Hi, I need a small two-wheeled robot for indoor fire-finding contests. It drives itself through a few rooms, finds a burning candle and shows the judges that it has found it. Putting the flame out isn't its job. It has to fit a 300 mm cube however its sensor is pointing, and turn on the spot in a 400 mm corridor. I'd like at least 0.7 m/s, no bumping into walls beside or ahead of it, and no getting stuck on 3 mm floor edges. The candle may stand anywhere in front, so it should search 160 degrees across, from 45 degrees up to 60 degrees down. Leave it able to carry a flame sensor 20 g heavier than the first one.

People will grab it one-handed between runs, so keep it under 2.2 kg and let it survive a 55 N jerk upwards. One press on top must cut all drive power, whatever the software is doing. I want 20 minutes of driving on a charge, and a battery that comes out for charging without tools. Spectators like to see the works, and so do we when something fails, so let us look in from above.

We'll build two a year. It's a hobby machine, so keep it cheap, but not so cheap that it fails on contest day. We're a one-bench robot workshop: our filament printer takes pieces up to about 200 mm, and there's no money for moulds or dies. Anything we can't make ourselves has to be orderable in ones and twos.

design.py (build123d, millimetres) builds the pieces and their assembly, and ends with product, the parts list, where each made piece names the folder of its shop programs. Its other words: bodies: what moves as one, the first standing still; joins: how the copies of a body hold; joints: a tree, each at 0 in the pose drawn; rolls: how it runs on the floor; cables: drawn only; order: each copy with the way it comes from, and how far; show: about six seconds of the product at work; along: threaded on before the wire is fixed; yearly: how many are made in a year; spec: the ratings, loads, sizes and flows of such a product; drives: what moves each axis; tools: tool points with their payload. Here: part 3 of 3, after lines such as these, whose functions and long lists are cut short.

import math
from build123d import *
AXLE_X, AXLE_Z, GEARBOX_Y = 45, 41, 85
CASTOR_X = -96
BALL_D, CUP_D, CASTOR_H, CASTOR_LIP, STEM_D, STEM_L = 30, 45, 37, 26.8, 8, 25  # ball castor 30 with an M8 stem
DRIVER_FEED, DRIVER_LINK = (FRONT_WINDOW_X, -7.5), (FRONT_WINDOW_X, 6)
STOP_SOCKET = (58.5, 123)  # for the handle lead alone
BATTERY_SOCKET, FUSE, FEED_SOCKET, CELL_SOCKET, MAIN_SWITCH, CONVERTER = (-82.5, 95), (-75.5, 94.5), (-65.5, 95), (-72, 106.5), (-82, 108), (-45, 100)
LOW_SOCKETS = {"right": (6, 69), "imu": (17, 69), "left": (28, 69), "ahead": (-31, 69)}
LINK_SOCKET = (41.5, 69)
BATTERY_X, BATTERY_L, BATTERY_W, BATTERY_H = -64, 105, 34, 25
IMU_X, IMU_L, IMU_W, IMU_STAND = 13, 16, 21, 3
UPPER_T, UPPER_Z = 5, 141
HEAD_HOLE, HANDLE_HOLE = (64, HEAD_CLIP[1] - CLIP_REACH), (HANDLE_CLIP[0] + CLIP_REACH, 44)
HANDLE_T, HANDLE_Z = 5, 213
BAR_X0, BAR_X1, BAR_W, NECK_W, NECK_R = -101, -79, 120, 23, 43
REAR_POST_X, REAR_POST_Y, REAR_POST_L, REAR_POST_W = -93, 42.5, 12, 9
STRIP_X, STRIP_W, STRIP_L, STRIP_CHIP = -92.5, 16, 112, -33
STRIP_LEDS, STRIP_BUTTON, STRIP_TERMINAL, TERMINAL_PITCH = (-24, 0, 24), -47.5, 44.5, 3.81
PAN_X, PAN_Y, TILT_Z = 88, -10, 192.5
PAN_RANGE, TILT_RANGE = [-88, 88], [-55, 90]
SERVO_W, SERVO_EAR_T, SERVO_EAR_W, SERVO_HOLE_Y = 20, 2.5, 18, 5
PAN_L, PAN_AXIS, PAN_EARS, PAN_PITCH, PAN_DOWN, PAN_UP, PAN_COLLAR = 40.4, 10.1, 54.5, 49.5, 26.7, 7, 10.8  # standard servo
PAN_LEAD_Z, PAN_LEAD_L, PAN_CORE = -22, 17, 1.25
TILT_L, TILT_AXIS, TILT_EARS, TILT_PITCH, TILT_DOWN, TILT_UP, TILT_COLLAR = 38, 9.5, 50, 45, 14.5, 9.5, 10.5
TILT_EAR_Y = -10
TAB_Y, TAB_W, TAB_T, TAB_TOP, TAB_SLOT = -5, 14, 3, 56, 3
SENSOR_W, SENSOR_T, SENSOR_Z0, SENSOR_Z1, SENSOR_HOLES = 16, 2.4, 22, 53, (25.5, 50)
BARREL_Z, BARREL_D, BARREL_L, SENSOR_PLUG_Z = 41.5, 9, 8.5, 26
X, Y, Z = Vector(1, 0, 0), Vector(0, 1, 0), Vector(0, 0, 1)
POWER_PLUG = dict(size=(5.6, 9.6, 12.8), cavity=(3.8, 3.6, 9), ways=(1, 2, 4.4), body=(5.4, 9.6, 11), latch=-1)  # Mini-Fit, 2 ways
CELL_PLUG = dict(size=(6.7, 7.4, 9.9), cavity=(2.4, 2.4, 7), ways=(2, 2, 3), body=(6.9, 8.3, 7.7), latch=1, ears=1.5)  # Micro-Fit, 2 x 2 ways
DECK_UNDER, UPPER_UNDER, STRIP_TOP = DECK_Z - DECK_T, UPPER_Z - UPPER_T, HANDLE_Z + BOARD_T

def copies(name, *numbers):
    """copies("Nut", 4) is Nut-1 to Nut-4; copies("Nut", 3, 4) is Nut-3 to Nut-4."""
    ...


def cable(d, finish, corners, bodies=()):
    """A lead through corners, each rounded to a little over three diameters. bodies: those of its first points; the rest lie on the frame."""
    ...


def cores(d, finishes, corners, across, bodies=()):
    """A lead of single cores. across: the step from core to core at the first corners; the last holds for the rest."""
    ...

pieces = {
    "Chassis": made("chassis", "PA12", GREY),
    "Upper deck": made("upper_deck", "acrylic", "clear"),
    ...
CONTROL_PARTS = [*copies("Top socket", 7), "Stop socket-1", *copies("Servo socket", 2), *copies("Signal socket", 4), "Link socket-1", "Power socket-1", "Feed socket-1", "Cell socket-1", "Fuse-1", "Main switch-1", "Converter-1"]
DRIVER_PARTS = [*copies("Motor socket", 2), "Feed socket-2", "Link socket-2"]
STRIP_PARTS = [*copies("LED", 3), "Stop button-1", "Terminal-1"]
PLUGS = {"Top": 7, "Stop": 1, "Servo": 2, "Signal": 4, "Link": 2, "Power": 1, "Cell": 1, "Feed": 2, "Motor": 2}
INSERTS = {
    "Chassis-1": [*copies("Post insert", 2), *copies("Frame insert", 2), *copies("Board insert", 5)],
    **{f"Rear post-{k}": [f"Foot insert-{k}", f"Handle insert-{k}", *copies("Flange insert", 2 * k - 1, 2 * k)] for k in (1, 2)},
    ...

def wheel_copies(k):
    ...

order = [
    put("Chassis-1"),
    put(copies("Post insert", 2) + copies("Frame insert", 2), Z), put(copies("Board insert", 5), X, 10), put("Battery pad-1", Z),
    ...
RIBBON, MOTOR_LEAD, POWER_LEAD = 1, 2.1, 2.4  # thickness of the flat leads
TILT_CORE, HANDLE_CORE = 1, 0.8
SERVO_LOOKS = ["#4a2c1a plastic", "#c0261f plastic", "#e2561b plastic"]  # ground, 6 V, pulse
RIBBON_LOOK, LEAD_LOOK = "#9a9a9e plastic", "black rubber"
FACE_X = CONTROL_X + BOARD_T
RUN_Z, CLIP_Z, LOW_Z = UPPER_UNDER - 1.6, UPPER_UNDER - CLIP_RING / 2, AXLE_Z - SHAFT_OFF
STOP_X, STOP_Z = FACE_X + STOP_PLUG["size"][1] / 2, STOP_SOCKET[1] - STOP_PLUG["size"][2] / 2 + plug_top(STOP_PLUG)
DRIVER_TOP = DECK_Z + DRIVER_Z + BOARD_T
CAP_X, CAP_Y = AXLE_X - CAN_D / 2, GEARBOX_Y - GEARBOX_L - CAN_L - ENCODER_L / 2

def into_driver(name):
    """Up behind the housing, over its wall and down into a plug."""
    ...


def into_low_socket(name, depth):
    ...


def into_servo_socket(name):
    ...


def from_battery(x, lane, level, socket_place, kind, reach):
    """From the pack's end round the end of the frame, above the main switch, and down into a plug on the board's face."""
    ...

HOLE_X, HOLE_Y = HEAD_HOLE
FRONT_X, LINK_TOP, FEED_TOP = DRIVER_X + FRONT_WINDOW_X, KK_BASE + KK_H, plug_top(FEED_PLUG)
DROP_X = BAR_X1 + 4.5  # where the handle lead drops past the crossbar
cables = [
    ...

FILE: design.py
    *cores(TILT_CORE, [LEAD_LOOK] * 3, [(PAN_X - SERVO_W / 2, PAN_Y + 3, TILT_Z - 22), (64, PAN_Y + 3, TILT_Z - 22), (50, 13, 168), (52, 15, 151), (HOLE_X, HOLE_Y, 148), (HOLE_X, HOLE_Y, CLIP_Z - 0.3),
                                        (40, HOLE_Y, CLIP_Z - 0.3), *into_servo_socket("tilt")], [Y * TILT_CORE] * 2 + [X * TILT_CORE] * 2 + [Y * TILT_CORE], ["cradle"] * 2),
    *cores(PAN_CORE, SERVO_LOOKS, [(PAN_X, PAN_Y - PAN_AXIS - PAN_LEAD_L, UPPER_Z + PAN_LEAD_Z), (PAN_X, -42, UPPER_Z + PAN_LEAD_Z), (PAN_X, -42, RUN_Z - 5), (70, -34, RUN_Z - 4), *into_servo_socket("pan")],
           [X * PAN_CORE] * 2 + [Y * PAN_CORE]),
    *cores(HANDLE_CORE, [LEAD_LOOK] * 4, [(STRIP_X, STRIP_TERMINAL, STRIP_TOP + 3), (DROP_X, STRIP_TERMINAL, STRIP_TOP + 3), (DROP_X, STRIP_TERMINAL, HANDLE_Z - 9),
                                          (REAR_POST_X + 7, HANDLE_HOLE[1], HANDLE_Z - 16), (REAR_POST_X + 7, HANDLE_HOLE[1], UPPER_Z + 12), (*HANDLE_HOLE, UPPER_Z + 4), (*HANDLE_HOLE, CLIP_Z),
                                          (HANDLE_HOLE[0], 69, CLIP_Z), (-45, STOP_SOCKET[0], UPPER_UNDER - 1), (STOP_X, STOP_SOCKET[0], UPPER_UNDER - 1), (STOP_X, STOP_SOCKET[0], STOP_Z)],
           [Y * TERMINAL_PITCH] * 2 + [Y * HANDLE_CORE] * 4 + [-X * HANDLE_CORE] * 2 + [Y * HANDLE_CORE]),
    *[cable(MOTOR_LEAD, LEAD_LOOK, [(CAP_X, side * (CAP_Y + 2), LOW_Z), (16, side * (CAP_Y + 2), LOW_Z), *into_driver(name)]) for name, side in (("right", -1), ("left", 1))],
    *[cable(RIBBON, RIBBON_LOOK, [(CAP_X, side * (CAP_Y - 2), LOW_Z), (22, side * (CAP_Y - 2), LOW_Z), (6, side * 20, LOW_Z - 6), *into_low_socket(name, LOW_Z - 6)]) for name, side in (("right", -1), ("left", 1))],
    cable(RIBBON, RIBBON_LOOK, [(IMU_X, IMU_W / 2, DECK_UNDER - IMU_STAND - 0.8), (IMU_X, LOW_SOCKETS["imu"][0], DECK_UNDER - IMU_STAND - 0.8), *into_low_socket("imu", DECK_UNDER - 9)]),
    cable(RIBBON, "#8c2022 plastic", [(FRONT_X, DRIVER_LINK[1], DRIVER_TOP + LINK_TOP), (FRONT_X, DRIVER_LINK[1], DRIVER_TOP + LINK_TOP + 4), (30, 30, DRIVER_TOP + LINK_TOP), (24, 36, LINK_SOCKET[1]),
                                      (2, *LINK_SOCKET), (FACE_X + LINK_TOP, *LINK_SOCKET)]),
    cable(POWER_LEAD, LEAD_LOOK, [(FACE_X + FEED_TOP, *FEED_SOCKET), (FACE_X + FEED_TOP + 8, *FEED_SOCKET), (FRONT_X, DRIVER_FEED[1], DRIVER_TOP + FEED_TOP + 9), (FRONT_X, DRIVER_FEED[1], DRIVER_TOP + FEED_TOP)]),
    cable(POWER_LEAD, LEAD_LOOK, from_battery(BATTERY_X + 6, -96, 129, BATTERY_SOCKET, POWER_PLUG, 8.5)),
    cable(RIBBON, LEAD_LOOK, from_battery(BATTERY_X + 12, -93, 125, CELL_SOCKET, CELL_PLUG, 5)),
]

# The speed loops ramp at 3 m/s2 at most, about half of what would tip the robot onto its nose
WHEEL_DRIVE = {"rated": 0.3, "peak": 1.18, "speed": 1200}  # at 12 V; the pack gives 12.6 V full and 11.1 V half spent
product = {
    "name": "Two-wheeled fire-finding robot",
    "yearly": 2,
    "pieces": pieces,
    "bodies": {
        "frame": ["Chassis-1"],
        "right wheel": wheel_copies(1),
        "left wheel": wheel_copies(2),
        "castor ball": ["Castor ball-1"],
        "cradle": ["Cradle-1", "Pan output-1", "Pan horn-1", "Pan screw-1", *copies("Horn screw", 2), "Tilt servo-1", *copies("Tilt servo screw", 2), "Ear clamp-1", *copies("Clamp screw", 2),
                   "Pivot cheek-1", "Cheek screw-1", "Front plate-1", "Plate screw-1"],
        "yoke": ["Yoke-1", "Tilt output-1", "Tilt horn-1", *copies("Horn insert", 4), *copies("Tilt horn screw", 4), "Yoke screw-1", "Pivot insert-1", "Pivot bush-1", "Pivot screw-1",
                 "Flame sensor-1", "Sensor barrel-1", "Sensor plug-1", *copies("Sensor screw", 2)],
    },
    "joins": [
        *[[part, board, "solder"] for board, parts in (("Control board-1", CONTROL_PARTS), ("Driver board-1", DRIVER_PARTS), ("Strip board-1", STRIP_PARTS)) for part in parts],
        *[[f"{kind} plug-{k}", f"{kind} socket-{k}", "press"] for kind, count in PLUGS.items() for k in range(1, count + 1)],  # held by their contacts and latches
        *[[f"Ranger plug-{k}", f"Ranger-{k}", "press"] for k in range(1, 8)],  # held by their contacts
        *[[f"Tyre-{k}", f"Wheel-{k}", "glue"] for k in (1, 2)],
        *[[insert, host, "press"] for host, inserts in INSERTS.items() for insert in inserts],  # knurled, and melted in with an iron
        ["Sensor barrel-1", "Flame sensor-1", "press"],  # comes fitted
        ["Heat sink-1", "Converter-1", "glue"],  # by its own thermal tape
        ["Battery pad-1", "Chassis-1", "glue"],  # by its own adhesive
        ["Battery strap-1", "Battery-1", "tie"],
        ["Battery strap-1", "Chassis-1", "tie"],
    ],
    "joints": [
        {"name": "right wheel", "type": "hinge", "on": "frame", "moves": "right wheel", "at": [AXLE_X, -GEARBOX_Y, AXLE_Z], "axis": [0, 1, 0]},
        {"name": "left wheel", "type": "hinge", "on": "frame", "moves": "left wheel", "at": [AXLE_X, GEARBOX_Y, AXLE_Z], "axis": [0, 1, 0]},
        {"name": "castor", "type": "hinge", "on": "frame", "moves": "castor ball", "at": [CASTOR_X, 0, BALL_D / 2], "axis": [0, 1, 0]},  # the ball rolls every way
        {"name": "pan", "type": "hinge", "on": "frame", "moves": "cradle", "at": [PAN_X, PAN_Y, UPPER_Z + PAN_COLLAR], "axis": [0, 0, 1], "range": PAN_RANGE},
        {"name": "tilt", "type": "hinge", "on": "cradle", "moves": "yoke", "at": [PAN_X, PAN_Y + TILT_EAR_Y - TILT_COLLAR, TILT_Z], "axis": [0, 1, 0], "range": TILT_RANGE},
    ],
    "drives": [
        {"joint": "right wheel", "by": ["Gear motor-1", "Motor shaft-1"], **WHEEL_DRIVE},
        {"joint": "left wheel", "by": ["Gear motor-2", "Motor shaft-2"], **WHEEL_DRIVE},
        {"joint": "pan", "by": ["Pan servo-1", "Pan output-1"], "rated": 0.33, "peak": 1, "speed": 350},
        {"joint": "tilt", "by": ["Tilt servo-1", "Tilt output-1"], "rated": 0.2, "peak": 0.6, "speed": 400},
    ],
    "tools": [{"on": "Sensor barrel-1", "at": [PAN_X + TAB_T / 2 + SENSOR_T + BARREL_L, PAN_Y + TAB_Y, TILT_Z + BARREL_Z], "payload_kg": 0.02}],
    "rolls": {"along": [1, 0, 0], "wheels": [["right wheel", "Tyre-1"], ["left wheel", "Tyre-2"], ["castor", "Castor ball-1"]]},
    "cables": cables,
    "order": order,
    "show": [
        {"move": {"roll": 250}, "seconds": 1.5},
        {"move": {"pan": -75}, "seconds": 0.7},
        {"move": {"pan": 75, "tilt": -30}, "seconds": 1.3},
        {"move": {"pan": 0, "tilt": 45}, "seconds": 0.9},
        {"move": {"roll": 350, "tilt": 20}, "seconds": 0.9},
        {"light": True, "seconds": 0.8},
    ],
    "spec": {
        "grams": 1750,
        "volts": 11.1,
        "loads": [{"on": "Handle-1", "newtons": 55, "way": [0, 0, 1], "at": [0, NECK_W / 4, HANDLE_Z - HANDLE_T]}],  # lifted with a jerk: three times its weight
    },
}
